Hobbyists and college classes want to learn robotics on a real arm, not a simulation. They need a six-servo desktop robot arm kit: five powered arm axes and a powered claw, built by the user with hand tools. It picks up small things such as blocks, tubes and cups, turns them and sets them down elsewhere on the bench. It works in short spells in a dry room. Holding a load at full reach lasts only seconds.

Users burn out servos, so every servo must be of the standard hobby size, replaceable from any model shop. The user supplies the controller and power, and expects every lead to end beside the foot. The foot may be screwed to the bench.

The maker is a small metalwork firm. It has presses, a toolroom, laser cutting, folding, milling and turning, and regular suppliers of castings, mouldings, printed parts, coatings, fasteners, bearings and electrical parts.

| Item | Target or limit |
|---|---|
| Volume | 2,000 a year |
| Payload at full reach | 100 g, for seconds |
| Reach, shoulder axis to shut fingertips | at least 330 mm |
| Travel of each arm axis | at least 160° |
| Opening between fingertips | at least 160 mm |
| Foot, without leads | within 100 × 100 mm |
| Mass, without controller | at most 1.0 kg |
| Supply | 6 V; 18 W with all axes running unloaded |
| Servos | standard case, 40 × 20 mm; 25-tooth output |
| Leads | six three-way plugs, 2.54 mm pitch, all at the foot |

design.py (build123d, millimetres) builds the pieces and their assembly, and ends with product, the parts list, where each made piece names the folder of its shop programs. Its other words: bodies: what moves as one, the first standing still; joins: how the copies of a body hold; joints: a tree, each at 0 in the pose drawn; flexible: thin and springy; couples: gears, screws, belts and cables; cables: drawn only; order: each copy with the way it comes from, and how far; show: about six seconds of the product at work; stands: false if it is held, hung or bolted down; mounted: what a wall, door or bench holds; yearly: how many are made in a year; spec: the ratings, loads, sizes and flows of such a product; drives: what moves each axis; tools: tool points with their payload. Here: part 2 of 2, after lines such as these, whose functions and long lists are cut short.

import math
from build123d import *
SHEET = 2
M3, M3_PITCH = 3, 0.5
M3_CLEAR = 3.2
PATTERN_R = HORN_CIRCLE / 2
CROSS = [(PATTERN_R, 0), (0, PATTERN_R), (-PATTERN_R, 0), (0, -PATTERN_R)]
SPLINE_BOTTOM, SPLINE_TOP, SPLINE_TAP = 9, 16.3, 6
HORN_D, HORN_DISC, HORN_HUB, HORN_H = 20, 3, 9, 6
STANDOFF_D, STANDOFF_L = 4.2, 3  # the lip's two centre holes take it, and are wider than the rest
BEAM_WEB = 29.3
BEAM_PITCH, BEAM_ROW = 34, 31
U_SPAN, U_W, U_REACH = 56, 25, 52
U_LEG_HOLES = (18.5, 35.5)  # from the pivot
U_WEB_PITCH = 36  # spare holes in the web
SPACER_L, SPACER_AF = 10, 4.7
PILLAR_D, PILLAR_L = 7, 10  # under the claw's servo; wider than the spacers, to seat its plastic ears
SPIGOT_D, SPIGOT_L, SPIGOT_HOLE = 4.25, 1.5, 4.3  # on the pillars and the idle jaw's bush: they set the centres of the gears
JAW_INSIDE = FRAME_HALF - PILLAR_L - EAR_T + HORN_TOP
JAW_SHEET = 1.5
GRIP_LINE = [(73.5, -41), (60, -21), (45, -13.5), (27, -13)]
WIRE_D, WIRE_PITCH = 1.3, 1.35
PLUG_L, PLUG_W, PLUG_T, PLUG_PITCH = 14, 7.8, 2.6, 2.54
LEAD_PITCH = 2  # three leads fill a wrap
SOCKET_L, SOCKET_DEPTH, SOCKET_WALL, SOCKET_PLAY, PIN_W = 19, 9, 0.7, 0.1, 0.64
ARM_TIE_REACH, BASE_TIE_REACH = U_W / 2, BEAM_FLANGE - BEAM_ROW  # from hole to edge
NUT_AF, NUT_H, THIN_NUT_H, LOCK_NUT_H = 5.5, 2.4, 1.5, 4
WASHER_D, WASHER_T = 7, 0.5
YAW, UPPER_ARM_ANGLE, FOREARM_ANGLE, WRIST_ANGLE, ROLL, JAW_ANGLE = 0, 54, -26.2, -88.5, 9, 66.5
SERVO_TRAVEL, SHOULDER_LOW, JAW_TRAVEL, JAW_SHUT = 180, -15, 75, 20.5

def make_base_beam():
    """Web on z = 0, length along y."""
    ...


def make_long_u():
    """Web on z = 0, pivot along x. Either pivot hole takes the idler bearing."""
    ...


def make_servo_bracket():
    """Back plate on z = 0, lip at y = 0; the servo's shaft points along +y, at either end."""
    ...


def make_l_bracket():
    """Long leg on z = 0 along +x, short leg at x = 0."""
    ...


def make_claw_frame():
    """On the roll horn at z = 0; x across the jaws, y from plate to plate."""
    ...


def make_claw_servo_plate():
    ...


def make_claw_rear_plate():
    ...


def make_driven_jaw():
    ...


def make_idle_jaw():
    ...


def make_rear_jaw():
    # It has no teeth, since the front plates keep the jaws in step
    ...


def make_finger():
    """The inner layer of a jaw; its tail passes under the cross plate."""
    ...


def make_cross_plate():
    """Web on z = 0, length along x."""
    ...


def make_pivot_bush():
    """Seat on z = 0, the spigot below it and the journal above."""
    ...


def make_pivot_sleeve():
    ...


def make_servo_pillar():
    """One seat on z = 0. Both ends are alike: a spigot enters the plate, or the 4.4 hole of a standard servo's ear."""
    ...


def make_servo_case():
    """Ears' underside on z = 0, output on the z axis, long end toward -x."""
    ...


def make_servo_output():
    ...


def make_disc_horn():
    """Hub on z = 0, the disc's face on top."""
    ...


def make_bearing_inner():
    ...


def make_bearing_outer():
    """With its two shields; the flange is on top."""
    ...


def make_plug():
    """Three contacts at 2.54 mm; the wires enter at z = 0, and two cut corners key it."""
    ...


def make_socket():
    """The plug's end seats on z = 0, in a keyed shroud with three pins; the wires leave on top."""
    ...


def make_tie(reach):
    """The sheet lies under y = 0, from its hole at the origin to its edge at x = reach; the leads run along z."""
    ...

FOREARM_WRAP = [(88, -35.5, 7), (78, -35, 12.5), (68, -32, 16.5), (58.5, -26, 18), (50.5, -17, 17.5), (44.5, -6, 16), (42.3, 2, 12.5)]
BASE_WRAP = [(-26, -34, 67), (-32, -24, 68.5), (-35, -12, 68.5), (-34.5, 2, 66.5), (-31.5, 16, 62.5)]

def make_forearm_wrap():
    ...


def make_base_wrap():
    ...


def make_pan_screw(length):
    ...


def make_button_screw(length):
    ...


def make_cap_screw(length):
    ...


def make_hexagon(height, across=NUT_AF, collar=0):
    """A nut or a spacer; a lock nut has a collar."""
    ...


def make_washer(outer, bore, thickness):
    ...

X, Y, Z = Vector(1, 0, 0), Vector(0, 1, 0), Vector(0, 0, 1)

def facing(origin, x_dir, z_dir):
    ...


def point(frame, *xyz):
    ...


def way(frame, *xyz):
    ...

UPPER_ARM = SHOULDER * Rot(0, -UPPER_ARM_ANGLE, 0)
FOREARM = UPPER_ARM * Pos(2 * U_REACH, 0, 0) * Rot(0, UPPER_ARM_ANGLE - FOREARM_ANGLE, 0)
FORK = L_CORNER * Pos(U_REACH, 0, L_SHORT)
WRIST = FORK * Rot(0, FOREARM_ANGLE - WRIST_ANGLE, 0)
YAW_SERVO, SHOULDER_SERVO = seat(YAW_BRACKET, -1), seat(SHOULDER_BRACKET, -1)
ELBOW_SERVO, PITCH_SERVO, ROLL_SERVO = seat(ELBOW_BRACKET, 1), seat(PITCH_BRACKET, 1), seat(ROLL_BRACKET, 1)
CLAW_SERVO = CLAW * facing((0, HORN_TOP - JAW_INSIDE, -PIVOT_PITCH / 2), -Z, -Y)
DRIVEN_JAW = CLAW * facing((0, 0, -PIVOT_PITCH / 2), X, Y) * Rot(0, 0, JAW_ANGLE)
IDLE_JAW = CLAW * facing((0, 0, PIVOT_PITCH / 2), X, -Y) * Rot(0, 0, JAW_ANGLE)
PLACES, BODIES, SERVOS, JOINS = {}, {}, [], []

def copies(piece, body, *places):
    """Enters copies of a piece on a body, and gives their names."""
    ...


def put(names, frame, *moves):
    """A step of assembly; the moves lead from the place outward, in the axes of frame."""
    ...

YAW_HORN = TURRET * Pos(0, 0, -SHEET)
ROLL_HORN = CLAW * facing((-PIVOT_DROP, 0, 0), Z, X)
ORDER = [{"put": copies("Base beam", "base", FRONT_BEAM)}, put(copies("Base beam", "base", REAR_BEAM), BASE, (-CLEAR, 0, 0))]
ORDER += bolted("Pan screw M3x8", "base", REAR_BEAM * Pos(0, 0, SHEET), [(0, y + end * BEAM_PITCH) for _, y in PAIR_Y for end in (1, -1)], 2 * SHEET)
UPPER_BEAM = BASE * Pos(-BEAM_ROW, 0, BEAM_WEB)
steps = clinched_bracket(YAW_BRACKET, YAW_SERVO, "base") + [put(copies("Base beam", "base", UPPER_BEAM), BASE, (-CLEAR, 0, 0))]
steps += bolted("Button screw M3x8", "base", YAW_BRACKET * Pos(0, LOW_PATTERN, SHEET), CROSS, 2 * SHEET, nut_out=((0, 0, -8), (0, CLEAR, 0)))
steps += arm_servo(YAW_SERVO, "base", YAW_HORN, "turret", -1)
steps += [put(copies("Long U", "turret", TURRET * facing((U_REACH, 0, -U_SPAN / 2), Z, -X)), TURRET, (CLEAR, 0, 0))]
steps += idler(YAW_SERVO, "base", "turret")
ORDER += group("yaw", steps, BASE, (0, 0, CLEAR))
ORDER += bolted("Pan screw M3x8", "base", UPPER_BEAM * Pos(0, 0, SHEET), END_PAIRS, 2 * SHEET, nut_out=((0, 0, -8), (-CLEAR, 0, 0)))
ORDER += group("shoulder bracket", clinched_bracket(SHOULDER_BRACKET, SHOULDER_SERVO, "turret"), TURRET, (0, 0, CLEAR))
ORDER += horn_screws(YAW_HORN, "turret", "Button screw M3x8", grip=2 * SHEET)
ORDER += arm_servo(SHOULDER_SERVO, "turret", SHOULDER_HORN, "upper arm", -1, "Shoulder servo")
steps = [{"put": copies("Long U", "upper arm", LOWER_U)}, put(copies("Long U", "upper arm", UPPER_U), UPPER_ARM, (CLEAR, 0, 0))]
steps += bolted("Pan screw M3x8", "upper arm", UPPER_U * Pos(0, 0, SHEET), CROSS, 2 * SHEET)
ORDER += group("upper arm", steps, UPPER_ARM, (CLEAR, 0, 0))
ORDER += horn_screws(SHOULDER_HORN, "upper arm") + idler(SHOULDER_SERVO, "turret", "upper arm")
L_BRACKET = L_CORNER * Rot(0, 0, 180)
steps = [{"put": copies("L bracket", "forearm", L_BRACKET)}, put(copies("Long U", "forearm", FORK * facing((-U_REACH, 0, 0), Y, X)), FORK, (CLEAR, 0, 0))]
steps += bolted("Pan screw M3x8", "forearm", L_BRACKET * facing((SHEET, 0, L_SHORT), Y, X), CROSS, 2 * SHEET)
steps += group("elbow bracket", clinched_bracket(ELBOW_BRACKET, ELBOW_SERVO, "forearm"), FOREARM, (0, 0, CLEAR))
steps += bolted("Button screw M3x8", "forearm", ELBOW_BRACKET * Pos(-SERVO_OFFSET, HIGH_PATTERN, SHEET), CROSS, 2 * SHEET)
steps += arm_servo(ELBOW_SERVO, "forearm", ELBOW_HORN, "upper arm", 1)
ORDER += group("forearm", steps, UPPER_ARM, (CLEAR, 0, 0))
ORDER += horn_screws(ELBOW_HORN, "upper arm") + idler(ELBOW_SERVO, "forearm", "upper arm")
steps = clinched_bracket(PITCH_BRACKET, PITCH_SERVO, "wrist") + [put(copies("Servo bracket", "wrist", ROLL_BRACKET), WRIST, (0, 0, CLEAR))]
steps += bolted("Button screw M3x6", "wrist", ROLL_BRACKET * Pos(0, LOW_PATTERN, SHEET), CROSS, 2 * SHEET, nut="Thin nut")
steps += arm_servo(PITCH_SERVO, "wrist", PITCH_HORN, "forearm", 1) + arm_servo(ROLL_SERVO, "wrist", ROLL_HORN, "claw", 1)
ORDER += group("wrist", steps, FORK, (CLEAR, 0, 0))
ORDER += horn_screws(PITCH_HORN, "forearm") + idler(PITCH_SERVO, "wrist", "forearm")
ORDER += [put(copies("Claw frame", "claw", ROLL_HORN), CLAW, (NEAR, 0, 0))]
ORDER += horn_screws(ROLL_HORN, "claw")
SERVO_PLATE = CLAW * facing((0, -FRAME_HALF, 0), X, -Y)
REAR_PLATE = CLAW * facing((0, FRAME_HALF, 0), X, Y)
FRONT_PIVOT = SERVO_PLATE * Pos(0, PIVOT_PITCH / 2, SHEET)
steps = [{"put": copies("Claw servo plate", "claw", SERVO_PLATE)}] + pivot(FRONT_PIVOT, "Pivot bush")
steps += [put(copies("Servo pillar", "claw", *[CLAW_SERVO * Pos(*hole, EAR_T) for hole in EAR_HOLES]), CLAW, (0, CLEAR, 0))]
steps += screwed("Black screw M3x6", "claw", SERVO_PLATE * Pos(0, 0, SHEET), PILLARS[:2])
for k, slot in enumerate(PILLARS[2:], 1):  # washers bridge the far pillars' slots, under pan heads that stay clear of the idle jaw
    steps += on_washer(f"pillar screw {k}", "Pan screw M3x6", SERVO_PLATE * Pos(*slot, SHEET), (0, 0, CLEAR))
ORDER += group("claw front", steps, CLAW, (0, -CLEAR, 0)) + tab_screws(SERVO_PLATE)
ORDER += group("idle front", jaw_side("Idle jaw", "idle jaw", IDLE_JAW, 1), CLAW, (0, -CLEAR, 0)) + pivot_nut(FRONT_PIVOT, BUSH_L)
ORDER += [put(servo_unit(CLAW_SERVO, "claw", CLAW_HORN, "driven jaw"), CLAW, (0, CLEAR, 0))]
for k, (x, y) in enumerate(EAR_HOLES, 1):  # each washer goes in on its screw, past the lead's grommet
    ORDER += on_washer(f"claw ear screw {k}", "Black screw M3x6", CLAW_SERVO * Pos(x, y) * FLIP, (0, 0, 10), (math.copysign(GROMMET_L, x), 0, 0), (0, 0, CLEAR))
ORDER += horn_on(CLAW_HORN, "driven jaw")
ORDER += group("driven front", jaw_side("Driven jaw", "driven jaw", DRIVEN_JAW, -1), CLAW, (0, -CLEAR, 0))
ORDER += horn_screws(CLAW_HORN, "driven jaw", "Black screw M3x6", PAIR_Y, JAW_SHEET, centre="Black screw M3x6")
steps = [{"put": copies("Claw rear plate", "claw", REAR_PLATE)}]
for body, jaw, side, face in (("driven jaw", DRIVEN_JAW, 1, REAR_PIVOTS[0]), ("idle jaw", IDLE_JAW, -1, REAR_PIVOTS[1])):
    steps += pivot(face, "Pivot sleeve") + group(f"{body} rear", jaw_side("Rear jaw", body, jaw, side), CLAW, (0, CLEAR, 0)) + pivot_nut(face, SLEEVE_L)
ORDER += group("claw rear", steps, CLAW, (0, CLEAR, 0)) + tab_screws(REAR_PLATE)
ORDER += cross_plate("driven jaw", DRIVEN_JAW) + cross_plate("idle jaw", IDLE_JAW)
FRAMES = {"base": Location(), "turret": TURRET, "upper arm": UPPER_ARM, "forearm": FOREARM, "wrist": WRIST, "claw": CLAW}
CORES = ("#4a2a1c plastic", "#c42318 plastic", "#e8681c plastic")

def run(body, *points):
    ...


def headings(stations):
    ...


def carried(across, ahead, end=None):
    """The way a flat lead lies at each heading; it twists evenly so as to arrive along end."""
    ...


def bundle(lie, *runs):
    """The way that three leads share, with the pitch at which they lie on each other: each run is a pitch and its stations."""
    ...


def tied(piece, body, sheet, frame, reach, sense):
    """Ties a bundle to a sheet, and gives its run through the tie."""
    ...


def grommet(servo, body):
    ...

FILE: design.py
def socket_on(number, body):
    """Pushes the socket of an extension lead onto that plug."""
    seat_of_plug = PLACES["Servo plug"][number - 1] * Pos(0, 0, PLUG_L)
    copies("Extension socket", body, seat_of_plug)
    return body, seat_of_plug * Pos(0, 0, SOCKET_L - SOCKET_DEPTH), PLUG_PITCH


def lead(source, before, shared, layer, after, plug_way, plug_flat):
    """The three cores of a lead: from a grommet or socket, along a bundle, to its plug."""
    body, mouth, spread = source
    stations = [(body, mouth.position), *before, *[(b, p + h.cross(lie) * layer * pitch) for b, p, h, lie, pitch in shared], *after]
    plug_body, plug_at = after[-1]
    plug_way, plug_flat = (Vector(way(FRAMES[plug_body], *v)).normalized() for v in (plug_way, plug_flat))
    first, last = len(before) + 1, len(before) + len(shared)
    ahead = [Vector(way(mouth, *Z)), *headings(stations)[1:first], *[h for _, _, h, _, _ in shared], *headings(stations)[last + 1:-1], plug_way]
    across = carried(Vector(way(mouth, *X)), ahead[:first + 1], shared[0][3])
    across += carried(across[-1], ahead[first:last + 1])[1:]
    across += carried(across[-1], ahead[last:], plug_flat)[1:]
    copies("Servo plug", plug_body, facing(plug_at, across[-1], plug_way))
    pitches = [spread] + [WIRE_PITCH] * (len(stations) - 2) + [PLUG_PITCH]
    return [{"d": WIRE_D, "finish": finish, "through": [[b, [round(v, 2) for v in p + a * pitch * (k - 1)], [round(v, 3) for v in h]]
                                                       for (b, p), a, h, pitch in zip(stations, across, ahead, pitches)]} for k, finish in enumerate(CORES)]


# The ties take the pull off the plugs: one on the forearm's web, two on the far side of the upper arm, two on the upper beam's outer flange
FOREARM_TIE = FORK * facing((-U_REACH, U_WEB_PITCH / 2, 0), Z, -Y)
LOWER_TIE, UPPER_TIE = (UPPER_ARM * facing((x, U_SPAN / 2, 0), -Z, X) for x in (U_LEG_HOLES[1], 2 * U_REACH - U_LEG_HOLES[1]))
BEAM_TIE = UPPER_BEAM * facing((SHEET - BEAM_WEB / 2, BEAM_PITCH - PATTERN_R, BEAM_ROW), Z, Y)
REAR_TIE = UPPER_BEAM * facing((-BEAM_WEB / 2, BEAM_PITCH, BEAM_ROW - PATTERN_R), Y, Z)

IN_BASE = bundle(Y - Z, (LEAD_PITCH, run("base", *BASE_WRAP, (-32.5, 24, 62.5))), tied("Base tie", "base", "Base beam-3", BEAM_TIE, BASE_TIE_REACH, 1))
ON_FOREARM = bundle(Y - Z, (LEAD_PITCH, run("forearm", *FOREARM_WRAP)), (WIRE_PITCH, run("forearm", (42, 9, 7.7))),
                    tied("Arm tie", "forearm", "Long U-4", FOREARM_TIE, ARM_TIE_REACH, -1))
# The extension leads of wrist and claw run down the far side of the upper arm, and hang in a bight behind the turret
BEHIND_ARM = bundle(X, (WIRE_PITCH, run("upper arm", (79, 33, -25), (85, 31.5, -15), (80, 30.6, -7.5))),
                    tied("Arm tie", "upper arm", "Long U-3", UPPER_TIE, ARM_TIE_REACH, -1), tied("Arm tie", "upper arm", "Long U-2", LOWER_TIE, ARM_TIE_REACH, -1),
                    (WIRE_PITCH, run("upper arm", (20, 36, -8)) + run("turret", (20, 46, 10)) + run("base", (8, 76, 82), (-12, 88, 72), (-35, 77, 74), (-47, 57, 73))),
                    tied("Base tie", "base", "Base beam-3", REAR_TIE, BASE_TIE_REACH, -1))
ROLL_SLACK = [(48, 6, -4), (44, 17, 2), (44, 16, 11), (45, 5, 12), (45, -12, 4), (41, -24, -1)]  # a bight in the claw's lead for the whole roll
ON_TABLE = PLUG_T / 2
# All six ways end in plugs behind the base
# Free length over the joints, and in brackets what the whole range takes: shoulder's lead 155 (115), elbow's 260 (225), wrist pitch's 70 (60),
# wrist roll's 60 (50), claw's 170 (125); the three extensions 180 (140) over shoulder and yaw, and 180 or more (60) over the elbow.
CABLES = [
    *lead(grommet(YAW_SERVO, "base"), run("base", (3, -22, 57), (11, -32, 58), (9, -42, 61), (-2, -45, 63), (-15, -42, 63)), IN_BASE, -1,
          run("base", (-35, 52, 59), (-30, 70, 36), (-22, 92, 10), (-2, 114, 2.5), (20, 121, ON_TABLE)), (4, 1, 0), (-1, 4, 0)),
    *lead(grommet(SHOULDER_SERVO, "turret"), run("turret", (32, 0, 12), (38, -14, 7), (41, -35, 12), (33, -56, 7), (13, -65, -5)) + run("base", (-10, -53, 78)), IN_BASE, 0,
          run("base", (-38, 54, 61), (-37, 72, 38), (-34, 92, 12), (-28, 110, 3), (-14, 120, ON_TABLE)), (2, 1, 0), (-1, 2, 0)),
    *lead(grommet(ELBOW_SERVO, "forearm"), run("forearm", (-19, 13, -4), (-21, 12, -14)) + run("upper arm", (76, 4, 9), (64, -8, -8), (52, -20, -16), (50, -52, -10))
          + run("turret", (35, -86, 49), (16, -85, 27)) + run("base", (-9, -57, 88)), IN_BASE, 1, run("base", (-36.5, 51, 68.5)), (1, 12, -2), (12, -1, 0)),
    *lead(grommet(PITCH_SERVO, "wrist"), run("wrist", (-20, -21, 0), (-22, -34, 3), (-19, -46, 9), (-11, -51, 7), (-7, -45, 0)), ON_FOREARM, 1,
          run("forearm", (43, 26, 2), (39, 28, -7), (36, 21, -23), (34.5, 21, -52), (35.5, 28, -75), (36.5, 29, -87)), (1, 0, -6), (1, 3, 0)),
    *lead(grommet(ROLL_SERVO, "wrist"), run("wrist", (14, -35, 24), (4, -43, 18), (-3, -42, 9), (-7, -38, 1)), ON_FOREARM, 0,
          run("forearm", (44.5, 27.5, 2), (44.5, 29, -8), (42, 22, -23), (42.5, 9, -48), (45, -1, -64), (44.5, -6.5, -78)), (-1, -3, -15), (1, 0, 0)),
    *lead(grommet(CLAW_SERVO, "claw"), run("claw", (-3, 13, -34), (-13, 11, -39), (-26, 6, -39)) + run("wrist", *ROLL_SLACK, (30, -30, -1), (14, -35, 0), (-1, -36, -3)), ON_FOREARM, -1,
          run("forearm", (45, 30, 3), (42, 35, -6), (34, 31, -16), (31, 24, -27), (32, 25, -38)), (0, 7, -8), (1, 0, 0)),
    *lead(socket_on(3, "base"), [], bundle(Z, (WIRE_PITCH, run("base", (-37, 87, 56), (-42, 96, 32)))), 0,
          run("base", (-44, 104, 10), (-43, 120, 2.5), (-40, 140, ON_TABLE)), (1, 8, 0), (8, -1, 0)),
    *lead(socket_on(4, "forearm"), run("forearm", (41, 33, -120), (43, 43, -120), (43, 47, -104), (42, 38, -66), (35, 38, -40)), BEHIND_ARM, 1,
          run("base", (-47, 56, 22), (-49, 72, 5), (-51, 94, ON_TABLE)), (0, 1, 0), (1, 0, 0)),
    *lead(socket_on(5, "forearm"), run("forearm", (44.5, -6, -110), (49, 7, -112), (53, 19, -103), (53, 36, -82), (43, 46, -46)), BEHIND_ARM, 0,
          run("base", (-50, 52, 22), (-56, 60, 5), (-61, 76, ON_TABLE)), (-1, 8, 0), (8, 1, 0)),
    *lead(socket_on(6, "forearm"), run("forearm", (31, 48, -62), (26, 56, -58), (20, 52, -45)), BEHIND_ARM, -1,
          run("base", (-51, 51, 24), (-66, 56, 5), (-74, 84, 2), (-68, 116, 2), (-56, 150, ON_TABLE)), (1, 5, 0), (5, -1, 0)),
]
# Plugs and sockets come crimped on their leads, and have a step of their own here
ORDER += [put([f"Servo plug-{k}"], plug, (0, 0, PLUG_L)) for k, plug in enumerate(PLACES["Servo plug"], 1)]
ORDER += [put([f"Extension socket-{k}"], socket, (0, 0, PLUG_L)) for k, socket in enumerate(PLACES["Extension socket"], 1)]
ORDER += [{"put": copies("Base wrap", "base", Location()), "in_place": "wound"}, {"put": copies("Forearm wrap", "forearm", FOREARM), "in_place": "wound"}]
ORDER += [{"put": [tie], "in_place": "tied"} for tie, _, how in JOINS if how == "tie"]


if __name__ == "__main__":
    beam, bracket, long_u, horn = make_base_beam(), make_servo_bracket(), make_long_u(), make_disc_horn()
    rear_jaw, finger, cross, sleeve, pillar = make_rear_jaw(), make_finger(), make_cross_plate(), make_pivot_sleeve(), make_servo_pillar()
    case, output, inner, outer, plug = make_servo_case(), make_servo_output(), make_bearing_inner(), make_bearing_outer(), make_plug()
    pan6, pan8, pan10, pan14 = (make_pan_screw(length) for length in (6, 8, 10, 14))
    button6, button8, black6, black8 = make_button_screw(6), make_button_screw(8), make_cap_screw(6), make_cap_screw(8)
    nut, thin_nut, lock_nut = make_hexagon(NUT_H), make_hexagon(THIN_NUT_H), make_hexagon(NUT_H, collar=LOCK_NUT_H - NUT_H)
    spacer, washer, standoff = make_hexagon(SPACER_L, SPACER_AF), make_washer(WASHER_D, M3_CLEAR, WASHER_T), make_washer(STANDOFF_D, M3, STANDOFF_L)
    socket, arm_tie, base_tie = make_socket(), make_tie(ARM_TIE_REACH), make_tie(BASE_TIE_REACH)
    assembly = Compound(children=[
        *[place * beam for place in PLACES["Base beam"]],  # Base beam
        *[place * bracket for place in PLACES["Servo bracket"]],  # Servo bracket
        *[place * long_u for place in PLACES["Long U"]],  # Long U
        L_BRACKET * make_l_bracket(),  # L bracket-1
        *[place * horn for place in PLACES["Disc horn"]],  # Disc horn
        ROLL_HORN * make_claw_frame(),  # Claw frame-1
        SERVO_PLATE * make_claw_servo_plate(),  # Claw servo plate-1
        REAR_PLATE * make_claw_rear_plate(),  # Claw rear plate-1
        PLACES["Driven jaw"][0] * make_driven_jaw(),  # Driven jaw-1
        PLACES["Idle jaw"][0] * make_idle_jaw(),  # Idle jaw-1
        *[place * rear_jaw for place in PLACES["Rear jaw"]],  # Rear jaw
        *[place * finger for place in PLACES["Finger"]],  # Finger
        *[place * cross for place in PLACES["Cross plate"]],  # Cross plate
        FRONT_PIVOT * make_pivot_bush(),  # Pivot bush-1
        *[place * sleeve for place in PLACES["Pivot sleeve"]],  # Pivot sleeve
        *[place * pillar for place in PLACES["Servo pillar"]],  # Servo pillar
        SHOULDER_SERVO * case,  # Shoulder servo case-1
        PLACES["Shoulder servo output"][0] * output,  # Shoulder servo output-1
        *[place * case for place in PLACES["Servo case"]],  # Servo case
        *[place * output for place in PLACES["Servo output"]],  # Servo output
        *[place * inner for place in PLACES["Idler inner ring"]],  # Idler inner ring
        *[place * outer for place in PLACES["Idler outer ring"]],  # Idler outer ring
        *[place * plug for place in PLACES["Servo plug"]],  # Servo plug
        *[place * socket for place in PLACES["Extension socket"]],  # Extension socket
        *[place * arm_tie for place in PLACES["Arm tie"]],  # Arm tie
        *[place * base_tie for place in PLACES["Base tie"]],  # Base tie
        FOREARM * make_forearm_wrap(),  # Forearm wrap-1
        Location() * make_base_wrap(),  # Base wrap-1
        *[place * spacer for place in PLACES["Spacer"]],  # Spacer
        *[place * pan6 for place in PLACES["Pan screw M3x6"]],  # Pan screw M3x6
        *[place * pan8 for place in PLACES["Pan screw M3x8"]],  # Pan screw M3x8
        *[place * pan10 for place in PLACES["Pan screw M3x10"]],  # Pan screw M3x10
        *[place * pan14 for place in PLACES["Pan screw M3x14"]],  # Pan screw M3x14
        *[place * button6 for place in PLACES["Button screw M3x6"]],  # Button screw M3x6
        *[place * button8 for place in PLACES["Button screw M3x8"]],  # Button screw M3x8
        *[place * black6 for place in PLACES["Black screw M3x6"]],  # Black screw M3x6
        *[place * black8 for place in PLACES["Black screw M3x8"]],  # Black screw M3x8
        *[place * nut for place in PLACES["Nut"]],  # Nut
        *[place * thin_nut for place in PLACES["Thin nut"]],  # Thin nut
        *[place * lock_nut for place in PLACES["Lock nut"]],  # Lock nut
        *[place * washer for place in PLACES["Washer"]],  # Washer
        *[place * standoff for place in PLACES["Idler standoff"]],  # Idler standoff
    ])


def made(folder, material, finish, **more):
    return {"folder": folder, "material": material, "finish": finish, **more}


def tapped(x, y, start, end):
    return {"male": False, "d": M3, "pitch": M3_PITCH, "from": [x, y, start], "to": [x, y, end]}


def hinge(name, on, moves, frame, axis, low, travel=SERVO_TRAVEL):
    return {"name": name, "type": "hinge", "on": on, "moves": moves, "at": point(frame, 0, 0, 0), "axis": way(frame, *axis), "range": [low, low + travel]}


BENT, HARD, BRASS = "aluminium 5052-H32", "aluminium 6061-T6", "brass C360"
SILVER, CLAW_GREY = "aluminium", "#aaa79c anodised aluminium"
SERVO = "hobby servo MG996R, standard 55 g, metal gears, potentiometer feedback, 6 V, 2.5 A, 1.08 N m"
STRONG_SERVO = "hobby servo, standard 65 g, digital, 270 deg, metal gears, potentiometer feedback, 6 V, 3.2 A, 2.6 N m"
BEARING = "flanged ball bearing F693ZZ 3 x 8 x 4"
WRAP = "spiral cable wrap 8 mm, clear polyethylene"
PLAIN, STRONG = (1.08, 429), (2.6, 374)  # stall torque and no-load speed at 6 V
AXES = {"yaw": PLAIN, "shoulder": STRONG, "elbow": PLAIN, "wrist pitch": PLAIN, "wrist roll": PLAIN, "claw": PLAIN}

product = {
    "name": "Six-servo desktop robot arm with geared claw",
    "yearly": 2000,
    "pieces": {
        "Base beam": made("base_beam", BENT, SILVER),
        "Servo bracket": made("servo_bracket", BENT, SILVER),
        "Long U": made("long_u", BENT, SILVER),
        "L bracket": made("l_bracket", BENT, SILVER),
        "Claw frame": made("claw_frame", BENT, CLAW_GREY),
        "Claw servo plate": made("claw_servo_plate", HARD, CLAW_GREY),
        "Claw rear plate": made("claw_rear_plate", HARD, CLAW_GREY),
        "Driven jaw": made("driven_jaw", HARD, CLAW_GREY),
        "Idle jaw": made("idle_jaw", HARD, CLAW_GREY),
        "Rear jaw": made("rear_jaw", HARD, CLAW_GREY),
        "Finger": made("finger", HARD, CLAW_GREY),
        "Cross plate": made("cross_plate", BENT, CLAW_GREY),
        "Pivot bush": made("pivot_bush", BRASS, "brass"),
        "Pivot sleeve": made("pivot_sleeve", BRASS, "brass"),
        "Servo pillar": made("servo_pillar", BRASS, "brass", threads=[tapped(0, 0, end, PILLAR_L / 2) for end in (-SPIGOT_L, PILLAR_L + SPIGOT_L)]),
        "Shoulder servo case": {"bought": STRONG_SERVO, "material": "pa6, glass-filled", "finish": "black plastic", "grams": 63.8},
        "Shoulder servo output": {"bought": STRONG_SERVO, "material": "brass", "finish": "brass", "grams": 1.2, "threads": [tapped(0, 0, SPLINE_TOP, SPLINE_TOP - SPLINE_TAP)]},
        "Servo case": {"bought": SERVO, "material": "pa6, glass-filled", "finish": "black plastic", "grams": 53.8},
        "Servo output": {"bought": SERVO, "material": "brass", "finish": "brass", "grams": 1.2, "threads": [tapped(0, 0, SPLINE_TOP, SPLINE_TOP - SPLINE_TAP)]},
        "Disc horn": {"bought": "25T servo disc horn, aluminium, 20 across, 4 x M3 on a 14 circle", "material": HARD, "finish": SILVER, "grams": 2.5,
                      "threads": [tapped(x, y, HORN_H, HORN_H - HORN_DISC) for x, y in CROSS]},
        "Idler inner ring": {"bought": BEARING, "material": "bearing steel", "finish": "steel", "grams": 0.25},
        "Idler outer ring": {"bought": BEARING, "material": "bearing steel", "finish": "steel", "grams": 0.65},
        "Servo plug": {"bought": "servo plug, 3 contacts at 2.54 mm, 3 A", "material": "pa6", "finish": "black plastic", "grams": 0.5},
        "Extension socket": {"bought": "socket of a servo extension lead, 3 pins at 2.54 mm, 3 A", "material": "pa6", "finish": "black plastic", "grams": 0.8},
        **{name: {"bought": "cable tie 2.5 x 100, nylon, 80 N", "material": "pa66", "finish": "natural white nylon", "grams": 0.3, "flexible": True} for name in ("Arm tie", "Base tie")},
        "Forearm wrap": {"bought": WRAP + ", 70 long", "material": "LDPE", "finish": "clear", "grams": 1, "flexible": True},
        "Base wrap": {"bought": WRAP + ", 55 long", "material": "LDPE", "finish": "clear", "grams": 0.8, "flexible": True},
        "Spacer": {"bought": "slim brass pillar M3 x 10, tapped through, 4.7 across flats", "material": "brass", "finish": "brass", "grams": 1.1,
                   "threads": [tapped(0, 0, 0, SPACER_L / 2), tapped(0, 0, SPACER_L, SPACER_L / 2)]},  # one thread right through, listed from each end
        **{f"Pan screw M3x{length}": {"bought": f"ISO7045 M3x{length}"} for length in (6, 8, 10, 14)},
        **{f"Button screw M3x{length}": {"bought": f"ISO7380 M3x{length}", "finish": "zinc steel"} for length in (6, 8)},
        **{f"Black screw M3x{length}": {"bought": f"ISO4762 M3x{length}", "finish": "blackened steel"} for length in (6, 8)},
        "Nut": {"bought": "ISO4032 M3"},
        "Thin nut": {"bought": "ISO4035 M3"},
        "Lock nut": {"bought": "ISO10511 M3"},
        "Washer": {"bought": "ISO7089 M3"},
        "Idler standoff": {"bought": "STANDOFF M3x3"},
    },
    "bodies": BODIES,
    "joins": JOINS,
    # Mid-travel: arm square to the beams, upper arm 75 degrees up, forearm and wrist in line with it, jaws in the arm's plane.
    # The owner's controller sets the limits; the servos' own stops lie beyond the 180 degrees.
    "joints": [
        hinge("yaw", "base", "turret", YAW_HORN, Z, -SERVO_TRAVEL / 2 - YAW),
        hinge("shoulder", "turret", "upper arm", UPPER_ARM, -Y, SHOULDER_LOW - UPPER_ARM_ANGLE),
        hinge("elbow", "upper arm", "forearm", FOREARM, -Y, UPPER_ARM_ANGLE - FOREARM_ANGLE - SERVO_TRAVEL / 2),
        hinge("wrist pitch", "forearm", "wrist", WRIST, -Y, FOREARM_ANGLE - WRIST_ANGLE - SERVO_TRAVEL / 2),
        hinge("wrist roll", "wrist", "claw", ROLL_HORN, Z, -SERVO_TRAVEL / 2 - ROLL),
        hinge("claw", "claw", "driven jaw", DRIVEN_JAW, Z, JAW_SHUT - JAW_ANGLE, JAW_TRAVEL),
        hinge("idle pivot", "claw", "idle jaw", IDLE_JAW, -Z, JAW_ANGLE - JAW_SHUT - JAW_TRAVEL, JAW_TRAVEL),
    ],
    "couples": [{"follows": "idle pivot", "drive": "claw", "ratio": -1, "between": ["Idle jaw-1", "Driven jaw-1"]}],
    # A hobby servo bears about a third of its stall torque for good, so the arm is for short spells of work, and sinks without power.
    "drives": [{"joint": axis, "by": servo, "rated": round(stall / 3, 2), "peak": stall, "speed": speed, "brake": False}
               for (axis, (stall, speed)), servo in zip(AXES.items(), SERVOS)],
    "tools": [{"on": "Driven jaw-1", "at": point(DRIVEN_JAW, *GRIP_LINE[0], -JAW_INSIDE - JAW_SHEET / 2), "payload_kg": 0.1}],
    # Supply: none comes with the arm. All six servos stalled draw 15.7 A, so the owner's controller needs a rail of 6 V and 20 A with a switch that
    # stops the drives, and in each way an electronic fuse that opens on a short or a held stall: a second over 2.2 A, or 2.8 A at the shoulder.
    # The plugs bear 3 A for good and 5 A for seconds, which covers the shoulder's start.
    # Each servo holds its own H-bridge, motor and potentiometer; there are no brakes, fans or other sensors.
    # Each has one flat lead of three 0.3 mm2 cores (ground brown, 6 V red, pulse orange), 250 to 350 long; it draws 0.5 A running free,
    # and up to 2 A holding the level arm and its load. Yaw and shoulder run through the base wrap to Servo plug-1 and 2, and the elbow to
    # Servo plug-3, whose 100 mm extension ends in Servo plug-7. Wrist pitch, wrist roll and claw run through the forearm wrap to
    # Servo plug-4 to 6, whose 450 mm extensions end in Servo plug-8 to 10.
    "cables": CABLES,
    # Screws without a lock nut go in with medium thread lock. Ear screws are drawn up by hand, to 0.15 N m, since they bear on plastic;
    # at the four forked joints that is done last, when horn and idler have drawn the servo into line.
    "order": ORDER,
    "show": [
        {"move": {"shoulder": 40, "elbow": 35, "wrist pitch": 15, "yaw": -20}, "seconds": 1.1},
        {"move": {"shoulder": 10, "elbow": 0, "wrist pitch": -16, "yaw": -45, "wrist roll": 60}, "seconds": 1.2},
        {"move": {"claw": -42}, "seconds": 0.5},
        {"move": {"shoulder": 35, "elbow": 5, "wrist pitch": -25, "yaw": 0, "wrist roll": 0}, "seconds": 1.1},
        {"move": {"shoulder": 10, "elbow": 0, "wrist pitch": -16, "yaw": 50, "wrist roll": -60}, "seconds": 1.1},
        {"move": {"claw": 10}, "seconds": 0.6},
        {"move": {"shoulder": 8, "wrist pitch": -5, "yaw": 0, "wrist roll": 0, "claw": 0}, "seconds": 0.8},
        {"move": {"shoulder": 0, "wrist pitch": 0}, "seconds": 0.4},
    ],
    # The foot is screwed down through the hole patterns of its lower flanges.
    "stands": False,
    "mounted": ["Base beam-1", "Base beam-2"],
    "spec": {"grams": 880, "volts": 6, "watts": 18},
}
